**Hand-over after the visit to the school-supplies distributor**

They want a mini line-following robot kit: a small wheeled car that pupils solder and screw together, then watch as it follows a black line by itself. It is for electronics lessons from about age ten. There must be nothing to program.

**What they need**

- 20,000 kits a year.
- It follows a black line 15 to 20 mm wide on flat, pale card, round curves down to 150 mm radius. This is their existing track.
- A 2 m loop takes 20 to 45 s, so the class can see it correct itself.
- It runs at 3 V from two AA cells (IEC R6, up to 14.5 × 50.5 mm), changed by hand. The schools supply the cells.
- The finished car fits a storage tray cell of 110 × 110 × 50 mm.
- No more than 160 g with cells.
- It takes 50 N from a child's hand, on the batteries or over one wheel.
- Children will twist a wheel with the power off. It must take 0.2 N·m.
- Electric-toy rules (EN 62115) apply. A jammed wheel or a short must not make anything dangerously hot.
- Use is indoors and dry, at 10 to 35 °C.

**Building it**

Pupils have a soldering iron, cutters, pliers and small screwdrivers. Every electronic part must be large enough to solder by hand. We may make up small sets at our own bench before packing.

**Our side**

We have assembly and packing benches. Our regular suppliers cover machining, sheet metal, wire and headed parts, 3D printing, plastics, rubber, die-cut goods, circuit boards, and catalogue motors and electronics.

# The design

## What a 2 m loop asks of the wheels

The simplest control without a program runs one driven wheel at a time. The car then swings about the stopped wheel, and its middle moves at half the wheel's speed. A loop in 20 to 45 s means 0.044 to 0.10 m/s at the middle, so 0.09 to 0.20 m/s at the tread. On a 27 mm tyre that is 63 to 141 rpm.

I allow 95 g for the car and 46 g for the cells: 141 g, or 1.38 N. With the centre of mass about 29 mm ahead of the axle and a front support at 75 mm, the front carries 39%, or 0.54 N. At a friction of 0.3 it drags with 0.16 N, 88 mm from the stopped wheel. The driven tread works at 92 mm, so it pushes 0.155 N. That is 2.1 mN·m at the wheel, or about 2.2 with bearing drag.

The hand loads are far larger: 50 N and 0.2 N·m. They size the structure.

## Choices that set the layout

| Question | Chosen | Alternative | Why it loses |
|---|---|---|---|
| Chassis | the circuit board itself | moulded pan under a board | one more large piece, whose 2 mm floor and 2 mm for solder tails use 4 of the 5 mm of height to spare |
| Steering | two driven wheels, run in turn | one motor and a steered front wheel | needs a steering actuator and graded control |
| Reduction | one worm stage, 32:1 | motor shaft rubbing on the tyre | 27/2 = 13.5:1 gives 259 rpm, too fast |
| | | two spur stages | even at 25:1, the least that the speed allows, 10-tooth pinions of module 0.5 need 50-tooth gears, 26 mm across: 0.5 mm off the floor |
| Motor attitude | upright on the board | lying along the car | its axis would be 24 mm up, so the 24.4 mm can needs a window through the board |
| Front support | fixed sliding dome | swivelling castor | the front's path changes by 117° at each switch, and the castor would have to swing with it |

The motors stand at the rear, the battery holder lies across the middle and most of the electronics fill the nose. The deck is 76 mm wide under the motors and the waist is 61 mm, for a 57 mm holder. The tyres clear the deck by 3.6 mm a side.

## Motor to wheel

A catalogue 310 motor gives 3,500 rpm free at 3 V, 0.5 mN·m rated and 2.4 at stall. The single-start worm has a 5 mm pitch diameter and a lead angle of 5.7°. With dry friction near 0.2 its efficiency is about 0.3.

- Rated torque at the wheel: 0.5 × 32 × 0.3 = 4.8 mN·m, against 2.2 needed.
- Stall: 23 mN·m.
- Speed under load: 3,500 × (1 − 0.23/2.4) / 32 = 99 rpm, or 0.14 m/s at the tread. The loop takes about 29 s.

The low lead angle also stops the wheel when its current is cut, so it holds as the pivot.

When a child twists a wheel, the worm holds the gear. At 0.2 N·m the tooth force is 0.2/0.008 = 25 N. On a 4 mm face at module 0.5 (form factor 0.365) that gives 34 MPa, about half of acetal's yield, if the whole face carries it.

The gear's teeth are straight, which lets it leave a plain mould. The price is a small contact patch about 0.7 mm off the tooth's middle, which raises the stress at the root.

## Holding the mesh with a circuit board

A routed board places holes well, so it sets the gear centres. The motor's 6.2 mm boss sits in a 6.3 mm hole, which also lets the 6 mm worm through. Each axle runs in two sleeves whose keys sit in routed sockets with 0.1 mm of play. The centres are 10.55 mm, 0.05 over nominal, so that moulded teeth do not bind.

Every press ends on a stop. The worm bottoms on the motor shaft, the gear meets a collar on the axle, and the axle bottoms in the wheel. Collar and wheel hub trap the outer sleeve with 0.4 mm of end play.

**50 N over one wheel:** the tread is 10.6 mm outside the outer sleeve's middle, so the 2 mm axle sees 530 N·mm / 0.785 mm³ = 675 MPa. Soft wire would bend, so the axle is hardened to 34 HRC, about 1,050 MPa tensile and 940 MPa yield.

**50 N on the batteries:** 50 × 40 × 35/75 = 933 N·mm on a section 61 × 1.6 mm gives 36 MPa. FR4 takes about 340 MPa.

## Seeing the line

Two photoresistors hang 5 mm above the card, with 23.5 mm between their inner edges. A 20 mm line passes between them with 1.75 mm a side. Each has its own lamp about 6 mm away. A dual comparator weighs one sensor against the other, and two PNP transistors switch the motors. Covering a sensor stops the wheel on its side. Two trimmers balance the pair.

Each transistor is rated at 0.5 A, above the motor's 0.35 A stall. A resettable fuse holds 0.3 A and trips by 0.6 A. It sits between the holder's plus contact and the red lead, because on the board it would miss a short between the battery leads.

## Pieces and how they are made

At 20,000 kits a year, moulds suit all the small plastic parts.

| Piece | Material | Process | What the process asks |
|---|---|---|---|
| Chassis board | FR4, 1.6 mm | etched on one side, drilled, routed | rounded inside corners |
| Worm | PA6 | moulded in two splits | blind bore on a pin |
| Gear | acetal | moulded | straight teeth, draft on hub and rim |
| Axle | 23MnB4 | headed, knurled, hardened, plated | a small collar, rounded edges |
| Sleeve | acetal | moulded with two slides | drafted pillar |
| Drive cover | ABS | moulded | draft, notches open to the rim |
| Wheel | ABS | moulded | hollow back, draft |
| Tyre | natural rubber | press moulded | lips that strip off the core |
| Adhesive pad | foam tape | die cut | flat outline |

Bought: motors, battery holder, electronics, and screws and nuts. The skid is an M4 × 20 bolt with a domed cap nut.

## Wires

Four 1.4 mm leads loop from the motor terminals to pads between the motors. The two 1.2 mm battery leads pass one above the other through the 1.75 mm gap between motors and holder. All are soldered.

## Building and mending

Our bench presses the gears, wheels and worms, because pupils have no press. It also solders the fuse between the holder's plus contact and the red lead, and sleeves the fuse's leads. The pupil then:

1. solders the board, low parts first;
2. fits the skid, then the hanging sensors and lamps;
3. lifts each axle set into its sockets and drives two screws from above;
4. turns each motor in, so that its worm screws itself into mesh, sets a drive cover under it and fits two M2 screws from below, through cover and board;
5. sticks down the holder, solders six wires and sets the trimmers.

Two screws and two solder joints free a motor, and its drive cover with it. With that cover off, two more screws free an axle set.

## Check against the brief

| Target | Verdict |
|---|---|
| 15 to 20 mm line, 150 mm curves | the car's middle can turn on 46 mm; line following to be tested |
| 2 m in 20 to 45 s | about 29 s by estimate; to be tested |
| 3 V, two AA cells | met: two 1.5 V cells in series; the open holder has 54.4 mm between its end walls for 50.5 mm cells and their contacts, and 14.6 mm across for 14.5 |
| 110 × 110 × 50 mm | met: about 100 × 100 × 45, with wire loops |
| 160 g with cells | about 141 g by estimate; to be weighed |
| 50 N by hand | board under the batteries and axle pass by calculation; wheel, sleeves and the board round them to be tested |
| 0.2 N·m on a wheel | the gear teeth's root stress under the small contact patch has to be worked out, and a coarser module or a stronger plastic chosen if it exceeds yield, as a wider face hardly helps under so small a patch; worm thread, pressed joints and the motor's thrust washers to be tested |
| EN 62115 | not met: a motor short draws 0.7 A or more, a short between the battery leads draws more still, and both trip the fuse, but a stall draws 0.4 A in all and may not. Before release, a stalled motor needs a cut-out of its own, as no smaller resettable fuse surely carries the running current at 35 °C and still trips at a stall at 10 °C. How it tells a stall from a start, and its parts on the board, have to be worked out; the model doesn't have it yet. The heat in a jam and in a short, the fuse's own included, is then to be tested |
| Hand soldering | met: leaded parts only, their pins 2 mm apart or more |
| Nothing to program | met: a comparator steers |
| Indoors, dry, 10 to 35 °C | met: the plastics and rubber bear 60 °C, such electronics work from 0 to 70 °C, and at 35 °C the fuse still holds about 0.25 A for 0.17 A running |
| 20,000 a year | moulding suits it: 80,000 sleeves, the most of any moulded piece, take about 670 h in one cavity at 30 s each; our bench's time for six presses and two solder joints a kit is still to be worked out |

Open worm drives would collect hair. It may be a child's, and the worm keeps the wheel from being turned back to free it, so each drive runs in a moulded cover under the board. The cover clears the card by 3.5 mm and leaves no gap wider than 2 mm. Single hairs can still get in; two screws take the cover off to free them. That risk stays open: a trial with hair must show before release whether the cover's gaps have to be narrower.

I accept two weak spots. Dry worms waste about 70% of the motor's power. Only thread lock holds the cap nut at its height.

design.py (build123d, millimetres) builds the pieces and their assembly, and ends with product, the parts list, where each made piece names the folder of its shop programs. Its other words: bodies: what moves as one, the first standing still; joins: how the copies of a body hold; joints: a tree, each at 0 in the pose drawn; holds_by: the pair that keeps a setting, or hand, or load; couples: gears, screws, belts and cables; rolls: how it runs on the floor; cables: drawn only; order: each copy with the way it comes from, and how far; show: about six seconds of the product at work; along: threaded on before the wire is fixed; carries: the load of its use; yearly: how many are made in a year; spec: the ratings, loads, sizes and flows of such a product; lead: screwed in along its way; drives: what moves each axis; tolerances: datums, sizes and fits that matter, by piece. Part 1 of 2:

FILE: design.py
"""Mini line-following robot kit: a circuit board as chassis, two upright motors, two covered worm drives and a skid.

x points forward, y to the car's left; the axles lie on x = 0.
"""

import math

from build123d import *


UP = (Align.CENTER, Align.CENTER, Align.MIN)
DOWN = (Align.CENTER, Align.CENTER, Align.MAX)
SIDES = {"right": -1, "left": 1}
DRAFT = 0.6  # of moulded walls

# Worm stage, module 0.5, one right-hand start
MODULE = 0.5
PRESSURE_ANGLE = 20
BACKLASH = 0.05  # off the worm's thread, and off the gear's teeth
CENTRE_PLAY = 0.05  # added to the centre distance, so that moulded teeth never bind; the play of pilots and sleeves adds 0.2 at most
WORM_D, WORM_L = 6, 7
WORM_FLOOR = 1.2  # the worm is pressed on until the shaft meets it
WORM_PITCH_D = WORM_D - 2 * MODULE
WORM_LEAD = math.pi * MODULE
# The worm touches the straight teeth 0.7 off their middle. They bear 0.37 N m at the wheel, 16 times the stall torque
GEAR_TEETH, GEAR_FACE, TOOTH_CHAMFER = 32, 4, 0.9
GEAR_WEB, GEAR_RIM_BORE, GEAR_HUB_D = 1.6, 11.8, 5.6
GEAR_SEAT, GEAR_RELIEF_D = 5, 2.3  # the bore grips over GEAR_SEAT, and is relieved from there to both ends
SHAFT_D = 2  # axles and motor shafts
PRESS_BORE, PRESS_BAND = SHAFT_D - 0.03, 0.07  # in worm, gear and wheel, held to so much under; each sits on a straight knurl
LEAD_IN = 0.3
TOOTH_ROOT_R, MOULD_R = 0.12, 0.4  # at the roots of teeth, and in moulded corners

# Wheel and tyre
TYRE_D, TYRE_W, TYRE_SHOULDER, TYRE_DISH = 27, 8.4, 0.9, 0.2
TREADS, TREAD_W, TREAD_DEPTH, TREAD_RIB = 60, 0.5, 0.25, 1
TYRE_LIP_D, TYRE_STRETCH = 22.4, 0.025  # inner lip; the share by which the tyre is smaller than its rim
WHEEL_FACE_D, WHEEL_DISC = 20.2, 2.1
RIM_D, RIM_WALL, RIM_FROM, RIM_TO = 24, 1.2, 1, 6.8  # the seat under the tyre, from the face
HUB_D, HUB_FLOOR, HUB_SEAT = 4.8, 1.7, 5.5  # the bore grips over HUB_SEAT, and widens from there
WINDOWS, WINDOW_R0, WINDOW_R1, WINDOW_CORNER = 6, 4.4, 8.7, 1
SPOKE_W, SPOKE_FLARE = 1.7, 4  # at the hub; degrees a side by which it widens
DIMPLE_D, DIMPLE_R, DIMPLE_DEPTH = 1, 3.1, 0.7
RECESS_D, RECESS_DEPTH, MOCK_NUT_AF = 3.9, 0.5, 2.1  # a mock wheel nut stands in a round recess
WHEEL_Y = 50  # outer face
WHEEL_CLOCK = 5

# Chassis board
BOARD_T = 1.6
AXLE_Z = TYRE_D / 2
AXLE_DROP = 8.7  # under the board
UNDER = AXLE_Z + AXLE_DROP
TOP = UNDER + BOARD_T
REAR_X, STEP_X, DECK_Y, WAIST_Y, BOARD_CORNER = -9, 22.3, 38, 30.5, 1
NECK_X, EAR_X, EAR_Y, EAR_R, NOSE_X = 67.3, 72, 35.1, 3.2, 86
EAR_FROM, EAR_TO = 160, 32  # where the ear's round begins and ends, in degrees from straight ahead
MOTOR_X = (WORM_PITCH_D + MODULE * GEAR_TEETH) / 2 + CENTRE_PLAY
MOTOR_Y = 24
SLOT_L, SLOT_W = 6, 3  # for each gear; the motor covers all but 2 of its length
SKID_X = 75
M2_HOLE, M4_HOLE = 2.2, 4.3
PILOT_PLAY = 0.1  # of the motors' bosses and the sleeves' keys in the board; these set the mesh

# Axle sets
AXLE_L = 40
SLEEVE_PITCH = 22.4  # the two sleeves of an axle, evenly about its gear
SLEEVE_D, SLEEVE_L, SLEEVE_BORE, SLEEVE_PILOT = 5, 7, 2.2, 1.75
PILLAR_L, PILLAR_W, PILLAR_CORNER = 4.8, 5.8, 0.8  # from the sleeve up to the board
KEY_L, KEY_W, KEY_H, KEY_CORNER = 4.2, 3.2, 1.3, 0.6  # on the pillar; it ends in the board, under the screw's washer
COLLAR_D, COLLAR_L, COLLAR_R = 3.6, 0.8, 0.2  # headed on the axle
END_PLAY = 0.2  # at each end of the outer sleeve, between collar and wheel hub
OUTER_Y, INNER_Y = MOTOR_Y + SLEEVE_PITCH / 2, MOTOR_Y - SLEEVE_PITCH / 2
HUB_L = WHEEL_Y - OUTER_Y - SLEEVE_L / 2 - END_PLAY
COLLAR_Y = OUTER_Y - SLEEVE_L / 2 - END_PLAY
GEAR_HUB_L = 2 * (COLLAR_Y - COLLAR_L - MOTOR_Y)  # pressed home on the collar, the gear faces the worm
AXLE_END_Y = WHEEL_Y - HUB_FLOOR

# Drive covers, under the board
COVER_WALL, COVER_PLAY, COVER_EAR_W = 1, 0.5, 5  # the play is round gear, hub and worm
COVER_DEPTH = AXLE_DROP + MODULE * (GEAR_TEETH + 2) / 2 + COVER_PLAY
COVER_HUB_L, COVER_HUB_W = 11, SLEEVE_PITCH - SLEEVE_L - COVER_PLAY  # the wide part, between the sleeves

# Motor, 310 size
CAN_D, CAN_H, CAN_WALL, CAN_FLOOR = 24.4, 18, 0.6, 0.8
CAN_BORE = CAN_D - 2 * CAN_WALL
FRONT_BOSS_D, FRONT_BOSS_H = 6.2, 1.6
MOUNT_PCD, MOUNT_HOLES, MOUNT_THREAD, MOUNT_DEPTH = 17, 6, 2, 2.4  # M2
PLATE_Z, PLATE_T = 17.2, 0.6
REAR_BOSS_D, REAR_BOSS_H, REAR_RING_D = 6.6, 2.6, 8.6
TERMINAL_R, TERMINAL_H = 9, 2.2
POST_W, POST_L, BEAD_D, BEAD_L = 3.2, 5.4, 2, 4  # insulators round the terminals, and the solder on them
BUSH_D, BUSH_L = 5, 3
MAGNET_BORE, MAGNET_Z, MAGNET_H = 19.2, 3.5, 9
CORE_D, CORE_Z, CORE_H, POLE_W = 18.4, 5.2, 6, 2.4
COIL_R, COIL_L, COIL_T = 2.8, 4.4, 1.6
COMMUTATOR_D, CARRIER_Z, CARRIER_T, WASHER_T = 3.6, 14, 0.8, 0.25
SHAFT_OUT = 11.5
REAR_BUSH_Z = PLATE_Z + REAR_BOSS_H - BUSH_L
MOTOR_CLOCK = {"right": 120, "left": 0}  # of the terminals; each turn lines up two of the six tapped holes
NO_LOAD_RPM, RATED_NM, STALL_NM, WORM_EFFICIENCY = 3500, 0.0005, 0.0024, 0.3  # at 3 V, with a dry worm

# Bought holder for two IEC R6 (AA) cells, 14.5 x 50.5 at most
HOLDER_X, HOLDER_L, HOLDER_W, HOLDER_H = 40, 57, 31, 13.3
HOLDER_FLOOR, HOLDER_END, HOLDER_CORNER, SIDE_H = 1, 1.3, 5, 5
CELL_D = 14.5
CELL_Z = HOLDER_FLOOR + CELL_D / 2
# The lips follow the seated cells, and give 1.7 only while the second one passes; the inward lean of an empty holder's lips is left out
LIP_FROM, LIP_TO, LIP_R, LIP_ANGLE, LIP_ROOT_R = 11.3, 24.7, CELL_D / 2 + 0.05, 48, 1.2
RIB_W, RIB_H, RIB_GAP = 0.9, 1.8, 1
CRADLE_FLAT, CRADLE_INNER_H, CRADLE_OUTER_H = 5.2, 1, 2.5  # the floor rises on both sides of each cell
RAMP_W, RAMP_T, RAMP_H, RAMP_Z = 5, 0.8, 2.7, 10.3  # leads a cell's pip onto each plus contact
FLOOR_HOLE_D, VENT_W, VENT_L = 2.5, 7, 2.4
LEAD_HOLE_D, LEAD_HOLE_X, LEAD_HOLE_Z = 2.2, 3, 4
EYELET_D, EYELET_BORE, EYELET_HEAD_D, EYELET_HEAD_H, EYELET_STAR_D, EYELET_HOLE = 2.5, 2, 3.8, 0.4, 4.6, 2.6
TAG_RING_D, TAG_TAIL_W, TAG_EYE_D = 4, 2.8, 1.4
SEAT_Y = HOLDER_L / 2 - HOLDER_END  # the end wall's inside
SPRING_WIRE, SPRING_EYE_R, SPRING_EYE_WRAP, SPRING_DROP = 0.5, 1.6, 280, 1.2  # the link spring's cone stands SPRING_DROP under the cell's axis
SPRING_BASE_R, SPRING_TIP_R, SPRING_HALF_TURNS, SPRING_TIP_TURNS = 5, 2.2, 10, 2  # an eyelet's head passes through the tip
SPRING_BASE_PITCH, SPRING_TIP_PITCH = 4.8, 1.2  # free; a cell presses the cone nearly flat, with about 4 N
PAD_W, PAD_L, PAD_T, PAD_CORNER = 30, 49, 1, 1
HOLDER_Z = TOP + PAD_T

# Electronic parts: the middle of each one's pins on the left side; the right side mirrors it
PITCH = 2.54
LEAD_D, LEAD_TAIL, POTTED = 0.5, 1.2, 1.2  # leads: clipped so far under the board, and set so deep in their part
CLIPPED = -BOARD_T - LEAD_TAIL
CHIP_X = 61.2
TRIMMER_AT, TRIMMER_PINS, TRIMMER_Z, TRIMMER_BASE_H, TRIMMER_W = (62, 13), 5, 3.5, 2.5, 6.4
LEG_T, LEG_PIN_W, END_LEG_W, WIPER_LEG_W = 0.3, 0.8, 1.4, 2.4
KNOB_D, KNOB_H, KNOB_CLOCK, KNOB_TRAVEL = 6.2, 2, 122, 210
TRANSISTOR_AT, TRANSISTOR_Z, TO92_D, TO92_FLAT, TO92_H = (71.6, 15.8), 4.6, 4.7, 1.3, 4.6
LAMP_D, LAMP_H, LAMP_Z = 4, 6.8, 0.8
LAMP_POST = (0.9, 0.9, 2)  # inside the lens
SENSOR_AT, SENSOR_PINS, SENSOR_SPLAY, SENSOR_Z, SENSOR_TAIL = (73.4, 9.7), 3, 4.2, 5, 10
FLOOR_LAMP_AT, FLOOR_LAMP_SPLAY, FLOOR_LAMP_TAIL = (79.1, 9.7), 3.2, 11.5
SENSOR_D, SENSOR_FLATS, SENSOR_T = 5.1, 4.3, 2.1
FLOOR_LAMP_D, FLOOR_LAMP_H = 5, 8.6
CAPACITOR_AT, CAPACITOR_PINS = (79.5, 17.2), 2.5
CAPACITOR_D, CAPACITOR_H, CAPACITOR_Z, SLEEVING = 6.3, 11.4, 0.5, 0.2
SENSOR_RESISTOR_AT, BASE_RESISTOR_AT, PULL_UP_AT = (64.8, 7), (62.3, 20), (62.3, 23.3)
LAMP_RESISTOR_AT, FLOOR_RESISTOR_AT = (70, 24.7), (75.7, 24.7)
DIODE_AT = (9.5, 9.2)  # flywheel diodes
DECOUPLING_AT, DECOUPLING_PINS = (57.5, 7), 2.5  # a leaded 100 nF under the board, at the chip's supply pin
MOTOR_PLUS_AT, MOTOR_MINUS_AT = (15.5, 6.3), (2.5, 4)  # wire pads
BATTERY_PLUS_AT, BATTERY_MINUS_AT = (20.5, 8), (22, 13)
FUSE_PINS, FUSE_L, FUSE_W, FUSE_T = 2 * PITCH, 13, 7.4, 3.1  # resettable, leaded
FUSE_FROM, FUSE_GAP = 1.6, 1  # from the holder's lead hole, and off its end wall
SWITCH_AT, SWITCH_W, SWITCH_H, SWITCH_PIN, SWITCH_ROW = (MOTOR_X, 0), 5.8, 7, 2, 4.5
STEM_W, STEM_TOP, STEM_TRAVEL, STEM_LATCH = 2.8, 10, 2, 1.3
MOTOR_WIRE_D, BATTERY_WIRE_D = 1.4, 1.2

# Standard fasteners
SKID_D, SKID_L, SKID_HEAD = 4, 20, (8, 3.1)  # ISO 7045 M4
NUT_AF, NUT_H, CAP_NUT_H, CAP_NUT_THREAD, CAP_NUT_DOME = 7, 3.2, 8, 4.8, 6.6  # ISO 4032 and DIN 1587, M4
MOTOR_SCREW_L, MOTOR_SCREW_HEAD = 5, (4, 1.6)  # ISO 7045 M2
SLEEVE_SCREW_D, SLEEVE_SCREW_L, SLEEVE_SCREW_PITCH = 2.2, 8, 0.8
SLEEVE_SCREW_HEAD, SLEEVE_SCREW_WASHER = (3.8, 1.8), (5.5, 0.5)


def slope(degrees):
    return math.tan(math.radians(degrees))


def polar(r, degrees, about=(0, 0)):
    return about[0] + r * math.cos(math.radians(degrees)), about[1] + r * math.sin(math.radians(degrees))


def on_side(at, side):
    return at[0], side * at[1]


def row(at, step, count=2):
    """Evenly spaced pins about a point."""
    return [(at[0] + step[0] * (k - (count - 1) / 2), at[1] + step[1] * (k - (count - 1) / 2)) for k in range(count)]


def lead_holes():
    """For each leaded part its drill, and its holes in the order of its pins. Of each mirrored pair, the odd number is on the right."""
    holes = {
        "U1": (0.8, row((CHIP_X, -1.5 * PITCH), (PITCH, 0), 4) + row((CHIP_X, 1.5 * PITCH), (-PITCH, 0), 4)),
        "SW1": (0.9, [p for middle in row(SWITCH_AT, (0, SWITCH_ROW)) for p in row(middle, (SWITCH_PIN, 0), 3)]),
        "BT1": (1.4, [BATTERY_PLUS_AT, BATTERY_MINUS_AT]),
        "C3": (0.8, row(DECOUPLING_AT, (DECOUPLING_PINS, 0))),
    }
    for k, side in enumerate(SIDES.values()):
        along, across = (3 * PITCH, 0), (0, side * 3 * PITCH)
        x, y = TRIMMER_AT
        ends = row((x, side * (y - TRIMMER_PINS / 2)), (-side * TRIMMER_PINS, 0))
        holes |= {
            f"R{1 + k}": (0.8, row(on_side(LAMP_RESISTOR_AT, side), across)),
            f"R{3 + k}": (0.8, row(on_side(PULL_UP_AT, side), along)),
            f"R{5 + k}": (0.8, row(on_side(FLOOR_RESISTOR_AT, side), across)),
            f"R{7 + k}": (0.8, row(on_side(SENSOR_RESISTOR_AT, side), along)),
            f"R{9 + k}": (0.8, row(on_side(BASE_RESISTOR_AT, side), along)),
            f"R{11 + k}": (0.8, row(on_side(SENSOR_AT, side), (SENSOR_PINS, 0))),
            f"RV{1 + k}": (1, [ends[0], (x, side * (y + TRIMMER_PINS / 2)), ends[1]]),
            f"Q{1 + k}": (0.8, row(on_side(TRANSISTOR_AT, side), (-PITCH, 0), 3)),
            f"C{1 + k}": (0.8, row(on_side(CAPACITOR_AT, side), (CAPACITOR_PINS, 0))),
            f"D{1 + k}": (0.8, row((EAR_X, side * EAR_Y), (-PITCH, 0))),
            f"D{3 + k}": (0.8, row(on_side(FLOOR_LAMP_AT, side), (-PITCH, 0))),
            f"D{5 + k}": (0.8, row(on_side(DIODE_AT, side), (-3 * PITCH, 0))),
            f"M{1 + k}": (1.4, [on_side(MOTOR_PLUS_AT, side), on_side(MOTOR_MINUS_AT, side)]),
        }
    return holes


MOTOR_SCREWS = [p for side in SIDES.values() for p in row((MOTOR_X, side * MOTOR_Y), (0, side * MOUNT_PCD))]
SLEEVE_SCREWS = [(0, side * y) for side in SIDES.values() for y in (OUTER_Y, INNER_Y)]
FIXING_HOLES = [
    (FRONT_BOSS_D + PILOT_PLAY, row((MOTOR_X, 0), (0, 2 * MOTOR_Y))),
    (M2_HOLE, MOTOR_SCREWS),
    (M4_HOLE, [(SKID_X, 0)]),
]


# Chassis


def board_outline():
    """Rear deck, waist, ears and nose, with the two gear slots and the sockets of the sleeves' keys."""
    ear = [polar(EAR_R, a, (EAR_X, EAR_Y)) for a in (EAR_FROM, 90, EAR_TO)]
    left = [(REAR_X, DECK_Y), (STEP_X, DECK_Y), (STEP_X, WAIST_Y), (NECK_X, WAIST_Y), ear[0]]
    with BuildSketch() as outline:
        with BuildLine():
            Line(left[0], on_side(left[0], -1))
            for side in SIDES.values():
                Polyline(*[on_side(p, side) for p in left])
                ThreePointArc(*[on_side(p, side) for p in ear])
            ThreePointArc(ear[2], (NOSE_X, 0), on_side(ear[2], -1))
        make_face()
        fillet(outline.vertices().filter_by_position(Axis.X, REAR_X, NECK_X), BOARD_CORNER)
        with GridLocations(0, 2 * MOTOR_Y, 1, 2):
            SlotOverall(SLOT_L, SLOT_W, mode=Mode.SUBTRACT)
        with Locations(*SLEEVE_SCREWS):
            RectangleRounded(KEY_L + PILOT_PLAY, KEY_W + PILOT_PLAY, KEY_CORNER, mode=Mode.SUBTRACT)
    return outline.sketch


def make_chassis_board():
    outline = board_outline()
    with BuildPart() as board:
        with BuildSketch():
            add(outline)
            for d, places in [*FIXING_HOLES, *lead_holes().values()]:
                with Locations(*places):
                    Circle(d / 2, mode=Mode.SUBTRACT)
        extrude(amount=BOARD_T)
    return board.part


# Drive


def gear_outline(teeth):
    """Involute teeth; one is centred on +x."""
    pitch = MODULE * teeth / 2
    base, tip, root = pitch * math.cos(math.radians(PRESSURE_ANGLE)), pitch + MODULE, pitch - 1.25 * MODULE
    involute = lambda r: math.tan(math.acos(base / r)) - math.acos(base / r)
    half = lambda r: math.degrees((math.pi * MODULE / 2 - BACKLASH) / (2 * pitch) + involute(pitch) - involute(r))
    foot = max(base, root + 2 * TOOTH_ROOT_R)
    flank = (foot, (foot + tip) / 2, tip)
    with BuildSketch() as outline:
        with BuildLine():
            for k in range(teeth):
                a = 360 * k / teeth
                for way in (-1, 1):
                    Line(polar(root, a + way * half(foot)), polar(foot, a + way * half(foot)))
                    ThreePointArc(*[polar(r, a + way * half(r)) for r in flank])
                Line(polar(tip, a - half(tip)), polar(tip, a + half(tip)))
                Line(polar(root, a + half(foot)), polar(root, a + 360 / teeth - half(foot)))
        make_face()
        fillet(outline.vertices().filter_by(lambda v: math.hypot(v.X, v.Y) < root + 0.01), TOOTH_ROOT_R)
    return outline.sketch


def make_gear():
    """The same at both ends. The chamfers keep the teeth's tips off the edges of the slot."""
    teeth, lean = gear_outline(GEAR_TEETH), slope(DRAFT)
    bore, relief, hub, rim = PRESS_BORE / 2, GEAR_RELIEF_D / 2, GEAR_HUB_D / 2, GEAR_RIM_BORE / 2
    web, face, end = GEAR_WEB / 2, GEAR_FACE / 2, GEAR_HUB_L / 2
    land = MODULE * (GEAR_TEETH + 2) / 2 - TOOTH_CHAMFER
    mouth = relief + lean * (end - GEAR_SEAT / 2)
    half = [(bore, GEAR_SEAT / 2), (relief, GEAR_SEAT / 2 + 2 * LEAD_IN), (mouth, end - LEAD_IN), (mouth + LEAD_IN / 2, end),
            (hub - lean * (end - web), end), (hub, web), (rim, web), (rim + lean * (face - web), face), (land, face)]
    with BuildPart() as gear:
        with BuildSketch(Plane.XZ) as section:
            Polygon(*[on_side(p, -1) for p in half], (land + face, 0), *half[::-1], align=None)
            fillet(section.vertices().filter_by(lambda v: abs(abs(v.Y) - web) < 0.01), MOULD_R)
        revolve(axis=Axis.Z)
        extrude(teeth, GEAR_HUB_L, both=True, mode=Mode.INTERSECT)
    return gear.part


def worm_bore():
    """Blind, with a lead-in."""
    r = PRESS_BORE / 2
    with BuildPart() as bore:
        with BuildSketch(Plane.XZ):
            Polygon((0, WORM_FLOOR), (r, WORM_FLOOR), (r, WORM_L - LEAD_IN), (r + LEAD_IN / 2, WORM_L), (0, WORM_L), align=None)
        revolve(axis=Axis.Z)
    return bore.part


def make_worm():
    tip, pitch = WORM_D / 2, WORM_PITCH_D / 2
    root = pitch - 1.25 * MODULE
    half = lambda r: WORM_LEAD / 4 + BACKLASH / 2 + (r - pitch) * slope(PRESSURE_ANGLE)
    with BuildPart() as groove:
        with BuildSketch(Plane.XZ) as section:
            Polygon((root, -half(root)), (tip + 0.1, -half(tip + 0.1)), (tip + 0.1, half(tip + 0.1)), (root, half(root)), align=None)
            fillet(section.vertices().group_by(Axis.X)[0], TOOTH_ROOT_R)
        sweep(path=Edge.make_helix(WORM_LEAD, WORM_LEAD, pitch), is_frenet=True)
    bore = worm_bore()
    with BuildPart() as worm:
        Cylinder(tip, WORM_L, rotation=(0, 0, 45), align=UP)
        chamfer(worm.edges().filter_by(GeomType.CIRCLE), MODULE)
        for turn in range(-1, math.ceil(WORM_L / WORM_LEAD) + 1):
            with Locations((0, 0, turn * WORM_LEAD)):
                add(groove.part, mode=Mode.SUBTRACT)
        add(bore, mode=Mode.SUBTRACT)
    return worm.part


# From the axle's outer end: its collar, and the straight knurls under wheel and gear
COLLAR_AT, GEAR_AT = AXLE_END_Y - COLLAR_Y, AXLE_END_Y - MOTOR_Y
AXLE_KNURLS = [(2 * LEAD_IN, HUB_SEAT), (GEAR_AT - GEAR_SEAT / 2, GEAR_AT + GEAR_SEAT / 2)]


def make_axle():
    """The collar stops the gear, and takes a pull on the wheel to the outer sleeve. The outer end bottoms in the wheel."""
    with BuildPart() as axle:
        Cylinder(SHAFT_D / 2, AXLE_L, align=UP)
        chamfer(axle.edges().filter_by(GeomType.CIRCLE), LEAD_IN)
        with Locations((0, 0, COLLAR_AT)):
            Cylinder(COLLAR_D / 2, COLLAR_L, align=UP)
        fillet(axle.edges().filter_by(GeomType.CIRCLE).filter_by_position(Axis.Z, COLLAR_AT - 0.01, COLLAR_AT + COLLAR_L + 0.01), COLLAR_R)
    return axle.part


def sleeve_bore():
    """Along y, with a lead-in at both ends."""
    r, mouth, end = SLEEVE_BORE / 2, (SLEEVE_BORE + LEAD_IN) / 2, SLEEVE_L / 2
    with BuildPart() as bore:
        with BuildSketch():
            Polygon((0, -end), (mouth, -end), (r, LEAD_IN - end), (r, end - LEAD_IN), (mouth, end), (0, end), align=None)
        revolve(axis=Axis.Y)
    return bore.part


def make_sleeve():
    """The axle runs along y. The key places and clocks the sleeve in the board, and the screw draws the pillar's shoulder up to it."""
    bore = sleeve_bore()
    top, pilot = AXLE_DROP + KEY_H, SLEEVE_PILOT / 2
    with BuildPart() as sleeve:
        with BuildSketch():
            Rectangle(PILLAR_L, PILLAR_W)
        extrude(amount=AXLE_DROP, taper=DRAFT)
        fillet(sleeve.edges().group_by(Axis.Z)[1], PILLAR_CORNER)
        Cylinder(SLEEVE_D / 2, SLEEVE_L, rotation=(90, 0, 0))
        with BuildSketch(Plane.XY.offset(AXLE_DROP)):
            RectangleRounded(KEY_L, KEY_W, KEY_CORNER)
        extrude(amount=KEY_H)
        chamfer(sleeve.faces().sort_by(Axis.Z)[-1].edges(), LEAD_IN)
        add(bore, mode=Mode.SUBTRACT)
        with BuildSketch(Plane.XZ):  # the screw's pilot hole, with draft and a lead-in
            Polygon((0, 0), (pilot - slope(DRAFT) * top, 0), (pilot, top - LEAD_IN), (pilot + LEAD_IN / 2, top), (0, top), align=None)
        revolve(axis=Axis.Z, mode=Mode.SUBTRACT)
    return sleeve.part


def cover_blocks(inset, depth):
    """The long part takes gear and worm, the wide one the gear's hub; both lie inside the cover's outside by the inset."""
    back, front, room = MODULE * (GEAR_TEETH + 2) / 2, MOTOR_X + WORM_D / 2, 2 * (COVER_PLAY + COVER_WALL - inset)
    long_part = ((front - back) / 2, front + back + room, WORM_D + room)
    wide_part = (0, COVER_HUB_L - 2 * inset, COVER_HUB_W - 2 * inset)
    blocks = []
    for middle, length, width in (long_part, wide_part):
        with BuildPart() as block:
            with BuildSketch():
                with Locations((middle, 0)):
                    Rectangle(length, width)
            extrude(amount=depth, taper=DRAFT)
            fillet(block.edges().group_by(Axis.Z)[1], MOULD_R + COVER_WALL - inset)
        blocks.append(block.part)
    return blocks


def make_drive_cover():
    """Its rim lies on z = 0, its floor is up. The motor's screws hold the two ears, and the notches pass the gear's hub."""
    outside, inside = cover_blocks(0, COVER_DEPTH + COVER_WALL), cover_blocks(COVER_WALL, COVER_DEPTH)
    notch = GEAR_HUB_D / 2 + COVER_PLAY
    foot = AXLE_DROP + notch
    mouth = notch + slope(DRAFT) * foot
    with BuildPart() as cover:
        add(outside)
        with BuildSketch():
            with Locations((MOTOR_X, 0)):
                SlotOverall(MOUNT_PCD + COVER_EAR_W, COVER_EAR_W, rotation=90)
        extrude(amount=COVER_WALL)
        add(inside, mode=Mode.SUBTRACT)
        with BuildSketch(Plane.XZ) as section:
            Polygon((-mouth, 0), (mouth, 0), (notch, foot), (-notch, foot), align=None)
            fillet(section.vertices().group_by(Axis.Y)[-1], 0.9 * notch)
        extrude(amount=COVER_HUB_W, both=True, mode=Mode.SUBTRACT)
        with BuildSketch():
            with Locations(*row((MOTOR_X, 0), (0, MOUNT_PCD))):
                Circle(M2_HOLE / 2)
        extrude(amount=COVER_WALL, mode=Mode.SUBTRACT)
    return cover.part


def wheel_window():
    root = polar(WINDOW_R0, 180 / WINDOWS - math.degrees(math.asin(SPOKE_W / 2 / WINDOW_R0)))
    far = polar(WINDOW_R1, 180 / WINDOWS - SPOKE_FLARE, root)
    with BuildSketch() as window:
        Polygon(on_side(root, -1), on_side(far, -1), far, root, align=None)
        Circle(WINDOW_R1, mode=Mode.INTERSECT)
        fillet(window.vertices(), WINDOW_CORNER)
    return window.sketch


def make_wheel():
    """The face lies on z = 0, the hub points to -z."""
    lean, window = slope(DRAFT), wheel_window()
    face, rim, hub, bore = WHEEL_FACE_D / 2, RIM_D / 2, HUB_D / 2, PRESS_BORE / 2
    mouth = bore + lean * (HUB_L - HUB_FLOOR - HUB_SEAT)
    with BuildPart() as wheel:
        with BuildSketch(Plane.XZ) as section:
            Polygon(
                (0, 0), (face - lean * RIM_FROM, 0), (face, -RIM_FROM), (rim - lean * (RIM_TO - RIM_FROM), -RIM_FROM), (rim, -RIM_TO),
                (rim - RIM_WALL, -RIM_TO), (rim - RIM_WALL - lean * (RIM_TO - WHEEL_DISC), -WHEEL_DISC),
                (hub, -WHEEL_DISC), (hub - lean * (HUB_L - WHEEL_DISC), -HUB_L),
                (mouth + LEAD_IN / 2, -HUB_L), (mouth, LEAD_IN - HUB_L), (bore, -HUB_FLOOR - HUB_SEAT), (bore, -HUB_FLOOR), (0, -HUB_FLOOR), align=None)
            fillet(section.vertices().filter_by_position(Axis.Y, -WHEEL_DISC - 0.01, -WHEEL_DISC + 0.01), MOULD_R)
            fillet(section.vertices().sort_by_distance((face, -RIM_FROM, 0))[0], MOULD_R)
        revolve(axis=Axis.Z)
        with BuildSketch() as recess:
            Circle(RECESS_D / 2)
            RegularPolygon(MOCK_NUT_AF / 2, WINDOWS, major_radius=False, rotation=180 / WINDOWS, mode=Mode.SUBTRACT)
            fillet(recess.faces()[0].inner_wires()[0].vertices(), MOULD_R / 2)
        extrude(amount=-RECESS_DEPTH, mode=Mode.SUBTRACT)
        fillet(wheel.faces().filter_by(Plane.XY).filter_by_position(Axis.Z, -RECESS_DEPTH - 0.01, -RECESS_DEPTH + 0.01).edges(), 0.75 * MOULD_R)
        with BuildSketch():
            with PolarLocations(0, WINDOWS):
                add(window)
        extrude(amount=-WHEEL_DISC, mode=Mode.SUBTRACT)
        with PolarLocations(DIMPLE_R, WINDOWS):
            Cylinder(DIMPLE_D / 2, DIMPLE_DEPTH, align=DOWN, mode=Mode.SUBTRACT)
        fillet(wheel.edges().filter_by_position(Axis.Z, -DIMPLE_DEPTH - 0.01, -DIMPLE_DEPTH + 0.01).filter_by(GeomType.CIRCLE).filter_by(lambda e: e.radius < DIMPLE_D), MOULD_R)
    return wheel.part


def make_tyre():
    """A shell whose two lips stretch over the rim; it lies as the wheel does."""
    face, rim, tread = WHEEL_FACE_D / 2 * (1 - TYRE_STRETCH), RIM_D / 2 * (1 - TYRE_STRETCH), TYRE_D / 2
    seat = rim - slope(DRAFT) * (RIM_TO - RIM_FROM)
    groove = (TYRE_W - TREAD_RIB) / 2
    with BuildPart() as tyre:
        with BuildSketch(Plane.XZ) as section:
            Polygon((face, -TYRE_DISH), (tread, 0), (tread, -TYRE_W), (TYRE_LIP_D / 2, -TYRE_W), (TYRE_LIP_D / 2, -RIM_TO),
                    (rim, -RIM_TO), (seat, -RIM_FROM), (face, -RIM_FROM), align=None)
            fillet(section.vertices().group_by(Axis.X)[-1], TYRE_SHOULDER)
        revolve(axis=Axis.Z)
        with Locations((0, 0, -groove / 2), (0, 0, groove / 2 - TYRE_W)):
            with PolarLocations(tread, TREADS, start_angle=180 / TREADS):
                Box(2 * TREAD_DEPTH, TREAD_W, groove, mode=Mode.SUBTRACT)
    return tyre.part


# Motor, bought: its front lies on z = 0, the shaft points down, the terminals lie along x


def tube(outer, inner, z0, z1):
    with BuildPart() as ring:
        with BuildSketch(Plane.XY.offset(z0)):
            Circle(outer / 2)
            Circle(inner / 2, mode=Mode.SUBTRACT)
        extrude(amount=z1 - z0)
    return ring.part


MOUNT_PLACES = [polar(MOUNT_PCD / 2, 360 * (k + 0.5) / MOUNT_HOLES) for k in range(MOUNT_HOLES)]


def make_motor_can():
    with BuildPart() as can:
        Cylinder(CAN_D / 2, CAN_H, align=UP)
        fillet(can.edges().sort_by(Axis.Z)[0], CAN_WALL)
        with Locations((0, 0, CAN_FLOOR)):
            Cylinder(CAN_BORE / 2, CAN_H, align=UP, mode=Mode.SUBTRACT)
        Cylinder(FRONT_BOSS_D / 2, FRONT_BOSS_H, align=DOWN)
        Hole(BUSH_D / 2)
        with Locations(*MOUNT_PLACES):  # drawn and tapped collars
            Cylinder(0.9 * MOUNT_THREAD, MOUNT_DEPTH, align=UP)
            Hole(MOUNT_THREAD / 2)
        with Locations((0, 0, CAN_H)):  # the rim is staked over the end plate
            with PolarLocations(CAN_D / 2, 4, start_angle=45):
                Box(2, 2.6, 0.8, mode=Mode.SUBTRACT)
    return can.part


def make_motor_end_plate():
    with BuildPart() as plate:
        Cylinder(CAN_BORE / 2, PLATE_T, align=UP)
        Cone(REAR_RING_D / 2 + 0.3, REAR_RING_D / 2 - 0.3, PLATE_T + 0.3, align=UP)
        Cylinder(REAR_BOSS_D / 2, REAR_BOSS_H + PLATE_T, align=UP)
        fillet(plate.edges().sort_by(Axis.Z)[-1], 1.2)
        with Locations((0, 0, REAR_BOSS_H + PLATE_T)):  # the pip in the boss's crown
            Cone(0.15, 0.4, 0.15, align=DOWN, mode=Mode.SUBTRACT)
        Cylinder(BUSH_D / 2, REAR_BOSS_H, align=UP, mode=Mode.SUBTRACT)
        with BuildSketch():
            with PolarLocations(TERMINAL_R, 2):
                SlotOverall(POST_L, POST_W, rotation=90)
            with PolarLocations(6.6, 2, start_angle=-60):
                Circle(0.7)
            for middle in (0, 180):  # curved vents beside the boss
                SlotArc(Edge.make_circle(4.6, start_angle=middle - 16, end_angle=middle + 16), 0.9)
        extrude(amount=2 * PLATE_T, mode=Mode.SUBTRACT)
        with Locations(*[(*polar(9.8, a), PLATE_T) for a in (-30, -150)]):  # dimples that clock the brush carrier
            Cylinder(1.2, 0.4, mode=Mode.SUBTRACT)
    return plate.part


def make_motor_brush_carrier():
    disc = PLATE_Z - CARRIER_T
    wall, web = tube(CAN_BORE, CAN_BORE - 2, CARRIER_Z, disc), tube(CAN_BORE, BUSH_D, disc, PLATE_Z)
    with BuildPart() as carrier:
        add([wall, web])
        with BuildSketch(Plane.XY.offset(PLATE_Z)):
            with PolarLocations(TERMINAL_R, 2):
                SlotOverall(POST_L, POST_W, rotation=90)
        extrude(amount=PLATE_T + 0.3)
        with BuildSketch(Plane.XY.offset(disc)):
            with PolarLocations(TERMINAL_R, 2):
                Rectangle(0.4, 2)
            with PolarLocations(6.6, 2, start_angle=-60):
                Circle(1)
            with PolarLocations(4.6, 2):
                Rectangle(1.6, 4)
        extrude(amount=CAN_H, mode=Mode.SUBTRACT)
    return carrier.part


def make_motor_brush():
    """Solder terminal with its bead, and the leaf that lies on the commutator."""
    leaf, top = 0.15, CAN_H + TERMINAL_H
    with BuildPart() as brush:
        with Locations((TERMINAL_R, 0, CARRIER_Z)):
            Box(0.4, 2, top - CARRIER_Z, align=UP)
        with BuildSketch(Plane.XY.offset(CARRIER_Z)):
            with Locations((TERMINAL_R + 0.2, COMMUTATOR_D / 2 + leaf)):
                Rectangle(0.4, COMMUTATOR_D / 2, align=Align.MAX)
                Rectangle(TERMINAL_R + 1.5, leaf, align=Align.MAX)
        extrude(amount=1.6)
        with BuildSketch(Plane.XY.offset(top - BEAD_D)):
            with Locations((TERMINAL_R, 0)):
                SlotOverall(BEAD_L, BEAD_D + 0.2, rotation=90)
        bead = extrude(amount=BEAD_D, mode=Mode.PRIVATE)
        add(bead.fillet(0.45 * BEAD_D, bead.edges().filter_by(Plane.XY)))
    return brush.part


def make_motor_magnet():
    return tube(CAN_BORE, MAGNET_BORE, MAGNET_Z, MAGNET_Z + MAGNET_H)


def make_motor_bush():
    return tube(BUSH_D, SHAFT_D + 0.04, 0, BUSH_L)


def make_motor_washer():
    return tube(BUSH_D - 1, SHAFT_D, 0, WASHER_T)


def make_motor_shaft():
    with BuildPart() as shaft:
        with Locations((0, 0, -SHAFT_OUT)):
            Cylinder(SHAFT_D / 2, SHAFT_OUT + REAR_BUSH_Z + BUSH_L - 0.3, align=UP)
        chamfer(shaft.edges().filter_by(GeomType.CIRCLE), 0.2)
    return shaft.part


def make_motor_core():
    """The stack of three-pole laminations."""
    with BuildPart() as core:
        with BuildSketch(Plane.XY.offset(CORE_Z)):
            Circle(CORE_D / 2)
            Circle(CORE_D / 2 - 1.3, mode=Mode.SUBTRACT)
            with PolarLocations(CORE_D / 2, 3, start_angle=60):
                Rectangle(4, 2, mode=Mode.SUBTRACT)
            with PolarLocations(CORE_D / 4, 3):
                Rectangle(CORE_D / 2 - 1, POLE_W)
            Circle(2.5)
            Circle(SHAFT_D / 2, mode=Mode.SUBTRACT)
        extrude(amount=CORE_H)
    return core.part


def make_motor_coil():
    """One wire, wound on the three poles in turn and hooked to a commutator segment between each two."""
    with BuildPart() as coil:
        for turn in (0, 120, 240):
            with BuildSketch(Plane.YZ.rotated((0, 0, turn)).offset(COIL_R)):
                with Locations((0, CORE_Z + CORE_H / 2)):
                    RectangleRounded(POLE_W + 2 * COIL_T, CORE_H + 2 * COIL_T, COIL_T)
                    Rectangle(POLE_W, CORE_H, mode=Mode.SUBTRACT)
            extrude(amount=COIL_L)
        with BuildSketch(Plane.XY.offset(CORE_Z + CORE_H + COIL_T / 4)):
            Circle(COIL_R + 0.3)
            Circle(COIL_R - 0.1, mode=Mode.SUBTRACT)
            with PolarLocations(COMMUTATOR_D / 2, 3, start_angle=60):
                Rectangle(COIL_R - COMMUTATOR_D / 2, 0.4, align=(Align.MIN, Align.CENTER))
        extrude(amount=0.3)
    return coil.part


def make_motor_commutator():
    barrel = tube(COMMUTATOR_D, SHAFT_D, CORE_Z + CORE_H, REAR_BUSH_Z - WASHER_T - 0.15)
    with BuildPart() as commutator:
        add(barrel)
        with Locations((0, 0, CARRIER_Z - 0.8)):
            with PolarLocations(COMMUTATOR_D / 2, 3):
                Box(0.6, 0.25, CARRIER_Z, align=UP, mode=Mode.SUBTRACT)
    return commutator.part


# Battery holder, bought: its underside lies on z = 0, the cells lie along y


def holder_section():
    """Floor, cradles, the two ribs between the cells, and the sides that end in the lips."""
    axis, half = (CELL_D / 2, CELL_Z), HOLDER_W / 2
    wall = half - slope(DRAFT) * CELL_Z - axis[0] - LIP_R
    inside, outside = [[polar(r, a, axis) for a in (0, LIP_ANGLE / 2, LIP_ANGLE)] for r in (LIP_R, LIP_R + wall)]
    flat = row((axis[0], HOLDER_FLOOR), (CRADLE_FLAT, 0))
    side_foot, rib_foot = (inside[0][0], HOLDER_FLOOR + CRADLE_OUTER_H), (RIB_GAP / 2 + RIB_W, HOLDER_FLOOR + CRADLE_INNER_H)
    rib_top = HOLDER_FLOOR + RIB_H
    with BuildSketch() as section:
        with BuildLine():
            Polyline(rib_foot, (rib_foot[0], rib_top), (RIB_GAP / 2, rib_top), (RIB_GAP / 2, HOLDER_FLOOR), (0, HOLDER_FLOOR), (0, 0), (half, 0), outside[0])
            back = ThreePointArc(*outside)
            TangentArc(outside[2], inside[2], tangent=back % 1)
            ThreePointArc(*inside)
            Line(inside[0], side_foot)
            TangentArc(flat[1], side_foot, tangent=(1, 0))
            Line(*flat)
            TangentArc(flat[0], rib_foot, tangent=(-1, 0))
        make_face()
        mirror(about=Plane.YZ)
    return section.sketch


def make_holder_tray():
    section = holder_section()
    with BuildPart() as tray:
        extrude(Plane.XZ * section, SEAT_Y, both=True)
        with BuildSketch(Plane.YZ):  # low sides for the fingers, and slits that free the lips from the end walls
            with Locations((0, SIDE_H)):
                RectangleRounded(2 * LIP_FROM, HOLDER_H, LIP_ROOT_R, align=(Align.CENTER, Align.MIN))
            with Locations(*row((0, SIDE_H), (SEAT_Y + LIP_TO, 0))):
                RectangleRounded(SEAT_Y - LIP_TO, HOLDER_H, LIP_ROOT_R, align=(Align.CENTER, Align.MIN))
        extrude(amount=HOLDER_W, both=True, mode=Mode.SUBTRACT)
        for end in SIDES.values():
            with BuildSketch(Plane.XZ.offset(-end * SEAT_Y)) as wall:
                Trapezoid(HOLDER_W, HOLDER_H, 90 - DRAFT, align=(Align.CENTER, Align.MIN))
                fillet(wall.vertices().group_by(Axis.Y)[-1], HOLDER_CORNER)
            extrude(amount=-end * HOLDER_END)
            with BuildSketch(Plane.YZ.offset(-end * CELL_D / 2)):  # the ramp over this end's plus contact
                Polygon((end * SEAT_Y, RAMP_Z), (end * SEAT_Y, RAMP_Z + RAMP_H), (end * (SEAT_Y - RAMP_T), RAMP_Z), align=None)
            extrude(amount=RAMP_W / 2, both=True)
        with BuildSketch():
            with GridLocations(CELL_D, 0, 2, 1):
                Circle(FLOOR_HOLE_D / 2)
            with Locations(*row((0, 0), (CELL_D, VENT_L - 2 * SEAT_Y))):  # a window under each plus contact
                Rectangle(VENT_W, VENT_L)
        extrude(amount=SIDE_H, mode=Mode.SUBTRACT)
        with BuildSketch(Plane.XZ):
            with Locations(*row((0, CELL_Z), (CELL_D, 0))):
                Circle(EYELET_HOLE / 2)
        extrude(amount=HOLDER_L, both=True, mode=Mode.SUBTRACT)
        with BuildSketch(Plane.XZ.offset(SEAT_Y)):
            with Locations(*row((0, LEAD_HOLE_Z), (2 * LEAD_HOLE_X, 0))):
                Circle(LEAD_HOLE_D / 2)
        extrude(amount=HOLDER_END, mode=Mode.SUBTRACT)
    return tray.part


SPRING_EYE = 2 * [(SPRING_EYE_WRAP / 2, SPRING_EYE_R, 0)]  # closed in two strokes


def spring_cone():
    """Angle, radius and pitch of the base turn, the rising half turns and the closed tip."""
    taper = lambda base, tip, k: round(base + (tip - base) * min(k / (SPRING_HALF_TURNS - 1), 1), 2)
    rising = [(180, taper(SPRING_BASE_R, SPRING_TIP_R, k), taper(SPRING_BASE_PITCH, SPRING_TIP_PITCH, k)) for k in range(1, SPRING_HALF_TURNS + 1)]
    return [(180, SPRING_BASE_R, 0), *rising, (360 * SPRING_TIP_TURNS, SPRING_TIP_R, 1.2 * SPRING_WIRE)]


def link_spring_path():
    """Start, heading and moves: an eye under the other cell's plus contact, a straight tail, then the cone about the origin."""
    eye, reach = (-CELL_D, SPRING_DROP), math.hypot(CELL_D, SPRING_DROP)
    tail = -math.degrees(math.atan(SPRING_DROP / CELL_D) + math.asin((SPRING_BASE_R - SPRING_EYE_R) / reach))
    heading = tail - SPRING_EYE_WRAP
    length = math.sqrt(reach**2 - (SPRING_BASE_R - SPRING_EYE_R) ** 2)
    return polar(SPRING_EYE_R, heading - 90, eye), heading, [*SPRING_EYE, (0, length, 0), *spring_cone()]


def end_spring_path():
    """An eye under its own eyelet, half a turn out to the base, then the cone, all about the origin. The black lead is soldered to the base turn."""
    heading = 90 - SPRING_EYE_WRAP
    return polar(SPRING_EYE_R, heading - 90), heading, [*SPRING_EYE, (180, (SPRING_EYE_R + SPRING_BASE_R) / 2, 0), *spring_cone()]


def coiled(start, heading, moves):
    """Wire along moves that turn left and rise; a move of no angle is straight. It stands on z = 0."""
    at, z = start, SPRING_WIRE / 2
    points = [(*at, z)]
    for angle, size, pitch in moves:
        steps, centre = round(angle / 20 or size), polar(size, heading + 90, at)
        for _ in range(steps):
            heading, z = heading + angle / steps, z + pitch * angle / 360 / steps
            at = polar(size, heading - 90, centre) if angle else polar(size / steps, heading, at)
            points.append((*at, z))
    path = Edge.make_spline(points)
    with BuildPart() as spring:
        with BuildSketch(Plane(path @ 0, z_dir=path % 0)):
            Circle(SPRING_WIRE / 2)
        sweep(path=path, binormal=Pos(0, 0, 1) * path)
    return spring.part


def make_link_spring():
    return coiled(*link_spring_path())


def make_end_spring():
    return coiled(*end_spring_path())


def make_eyelet():
    """As set: the wall's inside is z = 0, the head grips a spring's eye or the tag, and the tail is split to a star."""
    outside, petal = SEAT_Y - HOLDER_L / 2, 0.3
    shank, head, star = tube(EYELET_D, EYELET_BORE, outside, SPRING_WIRE), tube(EYELET_HEAD_D, EYELET_BORE, SPRING_WIRE, SPRING_WIRE + EYELET_HEAD_H), tube(EYELET_STAR_D, EYELET_BORE, outside - petal, outside)
    with BuildPart() as eyelet:
        add([shank, head, star])
        fillet(eyelet.faces().sort_by(Axis.Z)[-1].edges(), petal)
        with BuildSketch(Plane.XY.offset(outside)):
            with PolarLocations(EYELET_STAR_D / 2, 6):
                Triangle(a=0.9, b=1.3, c=1.3, rotation=90, align=Align.CENTER)
        extrude(amount=-petal, mode=Mode.SUBTRACT)
    return eyelet.part


TAG_L = math.hypot(CELL_D / 2 - LEAD_HOLE_X, CELL_Z - LEAD_HOLE_Z)


def make_solder_tag():
    # One lead of the fuse passes the wall and the tag's eye, and is soldered on the cells' side
    with BuildPart() as tag:
        with BuildSketch():
            Circle(TAG_RING_D / 2)
            SlotCenterPoint((TAG_L / 2, 0), (TAG_L, 0), TAG_TAIL_W)
            Circle(EYELET_HOLE / 2, mode=Mode.SUBTRACT)
            with Locations((TAG_L, 0)):
                Circle(TAG_EYE_D / 2, mode=Mode.SUBTRACT)
        extrude(amount=SPRING_WIRE)
    return tag.part


def make_fuse():
    """It lies outside the end wall, with the tag's eye at the origin. The red lead is soldered to its free lead."""
    middle, potted = -HOLDER_END - FUSE_GAP - FUSE_T / 2, -FUSE_FROM - POTTED
    aside = 0.05 - (TAG_EYE_D - LEAD_D) / 2  # the lead lies against the eye's edge
    tagged = lead((potted, 0, middle), (aside, 0, middle), (aside, 0, SPRING_WIRE + 0.2))
    free = lead((potted, FUSE_PINS, middle), (1, FUSE_PINS, middle))
    with BuildPart() as fuse:
        with BuildSketch(Plane.XY.offset(middle - FUSE_T / 2)):
            with Locations((-FUSE_FROM - FUSE_L / 2, FUSE_PINS / 2)):
                RectangleRounded(FUSE_L, FUSE_W, 2)
        extrude(amount=FUSE_T)
        add([tagged, free])
    return fuse.part


def make_adhesive_pad():
    with BuildPart() as pad:
        with BuildSketch():
            RectangleRounded(PAD_W, PAD_L, PAD_CORNER)
        extrude(amount=PAD_T)
    return pad.part


# Electronic parts that stand off the board or are set by hand, bought: the board's top is z = 0


def lead(*points):
    """A round lead, bent through its points."""
    with BuildPart() as wire:
        with BuildLine() as path:
            FilletPolyline(*points, radius=LEAD_D) if len(points) > 2 else Line(*points)
        with BuildSketch(Plane(points[0], z_dir=Vector(points[1]) - Vector(points[0]))):
            Circle(LEAD_D / 2)
        sweep(path=path.line)
    return wire.part


def hanging_lead(tail, splay, foot):
    """Left long above the board, and cranked outward under it."""
    return lead((0, 0, tail), (0, 0, -BOARD_T - 1.5), (0, splay, foot + 1.5), (0, splay, foot - POTTED))


def lens(d, height, base):
    """A lamp's domed body, with its flange on the base plane."""
    with BuildPart() as lamp:
        with Locations(base):
            Cylinder(d / 2 + 0.4, 1, align=UP)
            Cylinder(d / 2, height - d / 2, align=UP)
            with Locations((0, 0, height - d / 2)):
                Sphere(d / 2, arc_size1=0, align=UP)
            with GridLocations(PITCH, 0, 2, 1):
                Cylinder(LEAD_D / 2, POTTED, align=UP, mode=Mode.SUBTRACT)
                with Locations((0, 0, POTTED)):
                    Box(*LAMP_POST, align=UP, mode=Mode.SUBTRACT)
    return lamp.part


LAMP_BASE = Plane.XY.offset(LAMP_Z)
FLOOR_LAMP_BASE = Plane((0, FLOOR_LAMP_SPLAY, SENSOR_Z + FLOOR_LAMP_H - TOP), x_dir=(1, 0, 0), z_dir=(0, 0, -1))


def make_red_lamp():
    return lens(LAMP_D, LAMP_H, LAMP_BASE)


def with_post(wire, base):
    """A lamp's lead ends in a wider post, round which the lens is cast."""
    with BuildPart() as frame:
        add(wire)
        with Locations(base.offset(POTTED)):
            Box(*LAMP_POST, align=UP)
    return frame.part


def make_red_lamp_lead():
    return with_post(lead((0, 0, CLIPPED), (0, 0, LAMP_Z + POTTED)), LAMP_BASE)


def make_floor_lamp():
    return lens(FLOOR_LAMP_D, FLOOR_LAMP_H, FLOOR_LAMP_BASE)


def make_floor_lamp_lead():
    return with_post(hanging_lead(FLOOR_LAMP_TAIL, FLOOR_LAMP_SPLAY, FLOOR_LAMP_BASE.origin.Z), FLOOR_LAMP_BASE)


def make_photoresistor():
    with BuildPart() as cell:
        with BuildSketch(Plane((0, SENSOR_SPLAY, SENSOR_Z - TOP))):
            Circle(SENSOR_D / 2)
            Rectangle(2 * SENSOR_D, SENSOR_FLATS, mode=Mode.INTERSECT)
        extrude(amount=SENSOR_T)
        fillet(cell.faces().sort_by(Axis.Z)[0].edges(), 0.5)
        with Locations((0, SENSOR_SPLAY, SENSOR_Z + SENSOR_T - TOP)):
            with GridLocations(SENSOR_PINS, 0, 2, 1):
                Hole(LEAD_D / 2, POTTED)
    return cell.part


def make_photoresistor_lead():
    return hanging_lead(SENSOR_TAIL, SENSOR_SPLAY, SENSOR_Z + SENSOR_T - TOP)


def make_transistor():
    """TO-92, its flat toward +y."""
    with BuildPart() as case:
        with BuildSketch(Plane.XY.offset(TRANSISTOR_Z)):
            Circle(TO92_D / 2)
            with Locations((0, TO92_FLAT)):
                Rectangle(TO92_D, TO92_D, align=(Align.CENTER, Align.MIN), mode=Mode.SUBTRACT)
        extrude(amount=TO92_H)
        chamfer(case.faces().sort_by(Axis.Z)[-1].edges(), 0.15)
        with Locations(*row((0, 0), (PITCH / 2, 0), 3)):
            with Locations((0, 0, TRANSISTOR_Z)):
                Cylinder(LEAD_D / 2, POTTED, align=UP, mode=Mode.SUBTRACT)
    return case.part


def make_transistor_base_lead():
    return lead((0, 0, CLIPPED), (0, 0, TRANSISTOR_Z + POTTED))


def make_transistor_outer_lead():
    return lead((PITCH, 0, CLIPPED), (PITCH, 0, 0.6), (PITCH / 2, 0, TRANSISTOR_Z - 0.6), (PITCH / 2, 0, TRANSISTOR_Z + POTTED))


def capacitor_body(inset):
    """The can with its rolled groove, made smaller all round by the inset."""
    r = CAPACITOR_D / 2 - inset
    with BuildPart() as body:
        with BuildSketch(Plane.XZ) as section:
            with Locations((0, CAPACITOR_Z + inset)):
                Rectangle(r, CAPACITOR_H - 2 * inset, align=Align.MIN)
            fillet(section.vertices().group_by(Axis.X)[-1], 0.6 - inset)
            with Locations((CAPACITOR_D / 2 + 0.4, CAPACITOR_Z + 1.8)):
                Circle(0.7 + inset, mode=Mode.SUBTRACT)
        revolve(axis=Axis.Z)
    return body.part


def make_capacitor():
    body = capacitor_body(SLEEVING)
    with BuildPart() as can:
        add(body)
        with Locations(*[(*at, CAPACITOR_Z) for at in row((0, 0), (CAPACITOR_PINS, 0))]):
            Cylinder(LEAD_D / 2, POTTED, align=UP, mode=Mode.SUBTRACT)
    return can.part


def make_capacitor_sleeve():
    outside, inside = capacitor_body(0), capacitor_body(SLEEVING)
    with BuildPart() as sleeve:
        add(outside)
        add(inside, mode=Mode.SUBTRACT)
        Hole(CAPACITOR_D / 2 - 0.85)
    return sleeve.part


def make_capacitor_lead():
    return lead((0, 0, CLIPPED), (0, 0, CAPACITOR_Z + POTTED))


def make_trimmer_base():
    """RM-065; the wiper's leg is toward -y."""
    with BuildPart() as base:
        with BuildSketch(Plane.XY.offset(TRIMMER_Z)) as plan:
            Rectangle(TRIMMER_W, TRIMMER_W)
            chamfer(plan.vertices().group_by(Axis.Y)[0], 1)
        extrude(amount=TRIMMER_BASE_H)
        with Locations((0, 0, TRIMMER_Z + TRIMMER_BASE_H)):  # the rotor's stem is riveted under a step
            Hole(1.05)
        with Locations((0, 0, TRIMMER_Z)):
            Cylinder(1.6, 0.7, align=UP, mode=Mode.SUBTRACT)
    return base.part


def make_trimmer_end_leg():
    """A strip that stands on the board at the origin, and is folded round the base's edge toward +y."""
    strip, edge = LEG_T, (TRIMMER_W - TRIMMER_PINS) / 2
    with BuildPart() as leg:
        Box(LEG_PIN_W, strip, -CLIPPED, align=DOWN)
        with BuildSketch(Plane.YZ):
            Polygon((-strip / 2, 0), (strip / 2, 0), (strip / 2, TRIMMER_Z - strip), (edge + strip, TRIMMER_Z - strip), (edge + strip, TRIMMER_Z + TRIMMER_BASE_H / 2),
                    (edge, TRIMMER_Z + TRIMMER_BASE_H / 2), (edge, TRIMMER_Z), (-strip / 2, TRIMMER_Z), align=None)
        extrude(amount=END_LEG_W / 2, both=True)
    return leg.part


def make_trimmer_wiper_leg():
    with BuildPart() as leg:
        Box(LEG_PIN_W, LEG_T, -CLIPPED, align=DOWN)
        Box(WIPER_LEG_W, LEG_T, TRIMMER_Z, align=UP)
    return leg.part


def make_trimmer_rotor():
    seat = TRIMMER_Z + TRIMMER_BASE_H
    with BuildPart() as rotor:
        with BuildSketch(Plane.XY.offset(seat)):
            Circle(KNOB_D / 2)
            with Locations((KNOB_D / 2, 0)):
                Rectangle(1, KNOB_D, mode=Mode.SUBTRACT)
        extrude(amount=KNOB_H)
        fillet(rotor.faces().sort_by(Axis.Z)[-1].edges(), 0.3)
        with Locations((0, 0, seat + KNOB_H)):  # cross slot for a screwdriver
            Box(4.2, 0.8, 2.4, mode=Mode.SUBTRACT)
            Box(0.8, 3.2, 2.4, mode=Mode.SUBTRACT)
            Cone(0.4, 1.5, 1, align=DOWN, mode=Mode.SUBTRACT)
        with Locations((0, 0, TRIMMER_Z + 0.2)):
            Cylinder(1, TRIMMER_BASE_H, align=UP)
            Cylinder(1.5, 0.5, align=UP)
    return rotor.part

def make_switch_body():
    with BuildPart() as body:
        Box(SWITCH_W, SWITCH_W, SWITCH_H, align=UP)
        chamfer(body.faces().sort_by(Axis.Z)[-1].edges(), 0.3)
        with Locations((0, 0, SWITCH_H)):
            Box(STEM_W + 0.2, STEM_W + 0.2, 3, mode=Mode.SUBTRACT)
        with Locations((0, 0, SWITCH_H - 0.7)):  # room for the stem's foot
            Box(STEM_W + 1.2, STEM_W + 1.2, STEM_TRAVEL + 1, align=DOWN, mode=Mode.SUBTRACT)
        with GridLocations(SWITCH_PIN, SWITCH_ROW, 3, 2):
            Box(0.6, 0.3, -CLIPPED, align=DOWN)
    return body.part


def make_switch_stem():
    foot = SWITCH_H - 1.7
    with BuildPart() as stem:
        with Locations((0, 0, foot)):
            Box(STEM_W + 1, STEM_W + 1, 1, align=UP)
            Box(STEM_W, STEM_W, STEM_TOP - foot, align=UP)
        chamfer(stem.faces().sort_by(Axis.Z)[-1].edges(), 0.3)
    return stem.part


# Standard fasteners


def pan_screw(d, length, head, point):
    """Cross-recessed pan head; point: the length and the end diameter of its tip."""
    across, high = head
    with BuildPart() as screw:
        with BuildSketch(Plane.XZ):
            with BuildLine():
                Polyline((0.3 * across, high), (0, high), (0, -length), (point[1] / 2, -length), (d / 2, point[0] - length), (d / 2, 0), (across / 2, 0), (across / 2, 0.45 * high))
                TangentArc((across / 2, 0.45 * high), (0.3 * across, high), tangent=(0, 1))
            make_face()
        revolve(axis=Axis.Z)
        for plane in (Plane.XZ, Plane.YZ):
            with BuildSketch(plane):
                Polygon((-0.1 * across, 0.3 * high), (0.1 * across, 0.3 * high), (0.28 * across, high + 0.01), (-0.28 * across, high + 0.01), align=None)
            extrude(amount=0.06 * across, both=True, mode=Mode.SUBTRACT)
    return screw.part


def make_skid_bolt():
    return pan_screw(SKID_D, SKID_L, SKID_HEAD, (0.5, 3.1))


def make_motor_screw():
    return pan_screw(MOUNT_THREAD, MOTOR_SCREW_L, MOTOR_SCREW_HEAD, (0.25, 1.5))


def make_sleeve_screw():
    plain = pan_screw(SLEEVE_SCREW_D, SLEEVE_SCREW_L, SLEEVE_SCREW_HEAD, (1.8, 0.4))
    across, thick = SLEEVE_SCREW_WASHER
    with BuildPart() as screw:
        Cylinder(across / 2, thick, align=UP)
        fillet(screw.edges().sort_by(Axis.Z)[-1], thick / 2)
        add(plain)
    return screw.part


def hexagon():
    with BuildPart() as blank:
        Cylinder(NUT_AF * 0.58, NUT_H, align=UP)
        chamfer(blank.edges().filter_by(GeomType.CIRCLE), 0.45)
        with BuildSketch():
            RegularPolygon(NUT_AF / 2, 6, major_radius=False)
        extrude(amount=NUT_H, mode=Mode.INTERSECT)
    return blank.part


def make_skid_nut():
    blank = hexagon()
    with BuildPart() as nut:
        add(blank)
        Hole(SKID_D / 2)
    return nut.part


def make_skid_cap_nut():
    blank, dome = hexagon(), CAP_NUT_DOME / 2
    with BuildPart() as nut:
        add(blank)
        Cylinder(dome, CAP_NUT_H - dome, align=UP)
        with Locations((0, 0, CAP_NUT_H - dome)):
            Sphere(dome, arc_size1=0, align=UP)
        Cylinder(SKID_D / 2, CAP_NUT_THREAD, align=UP, mode=Mode.SUBTRACT)
    return nut.part


# Places


def on_axle(side, y, turn=0):
    """+z points outward along the axle."""
    return Pos(0, side * y, AXLE_Z) * Rot(-90 * side, 0, 0) * Rot(0, 0, turn)


def on_board(at, side=1, turn=0):
    return Pos(*on_side(at, side), TOP) * Rot(0, 0, turn)


def on_end_wall(end, x, z):
    """+z points from the holder's end wall toward the cells, +y up."""
    return Location(Plane((HOLDER_X + x, end * SEAT_Y, HOLDER_Z + z), x_dir=(end, 0, 0), z_dir=(0, -end, 0)))


MOTORS = [on_board((MOTOR_X, MOTOR_Y), side, MOTOR_CLOCK[name]) for name, side in SIDES.items()]
WORM_Z = TOP - SHAFT_OUT - WORM_FLOOR
WORM_CLOCK = 180 - 360 * (AXLE_Z - WORM_Z) / WORM_LEAD  # a groove faces the gear's tooth
WHEELS = [on_axle(side, WHEEL_Y, 90 + WHEEL_CLOCK) for side in SIDES.values()]
TRIMMERS = [on_board(TRIMMER_AT, side, 90 + 90 * side) for side in SIDES.values()]
TRANSISTORS = [on_board(TRANSISTOR_AT, side) for side in SIDES.values()]
CAPACITORS = [on_board(CAPACITOR_AT, side) for side in SIDES.values()]
RED_LAMPS = [on_board((EAR_X, EAR_Y), side) for side in SIDES.values()]
FLOOR_LAMPS = [on_board(FLOOR_LAMP_AT, side, 90 - 90 * side) for side in SIDES.values()]
SENSORS = [on_board(SENSOR_AT, side, 90 - 90 * side) for side in SIDES.values()]
EYELETS = [on_end_wall(end, way * CELL_D / 2, CELL_Z) for end, way in ((-1, -1), (-1, 1), (1, -1))]
TAG_TURN = -math.degrees(math.atan2(CELL_Z - LEAD_HOLE_Z, CELL_D / 2 - LEAD_HOLE_X))
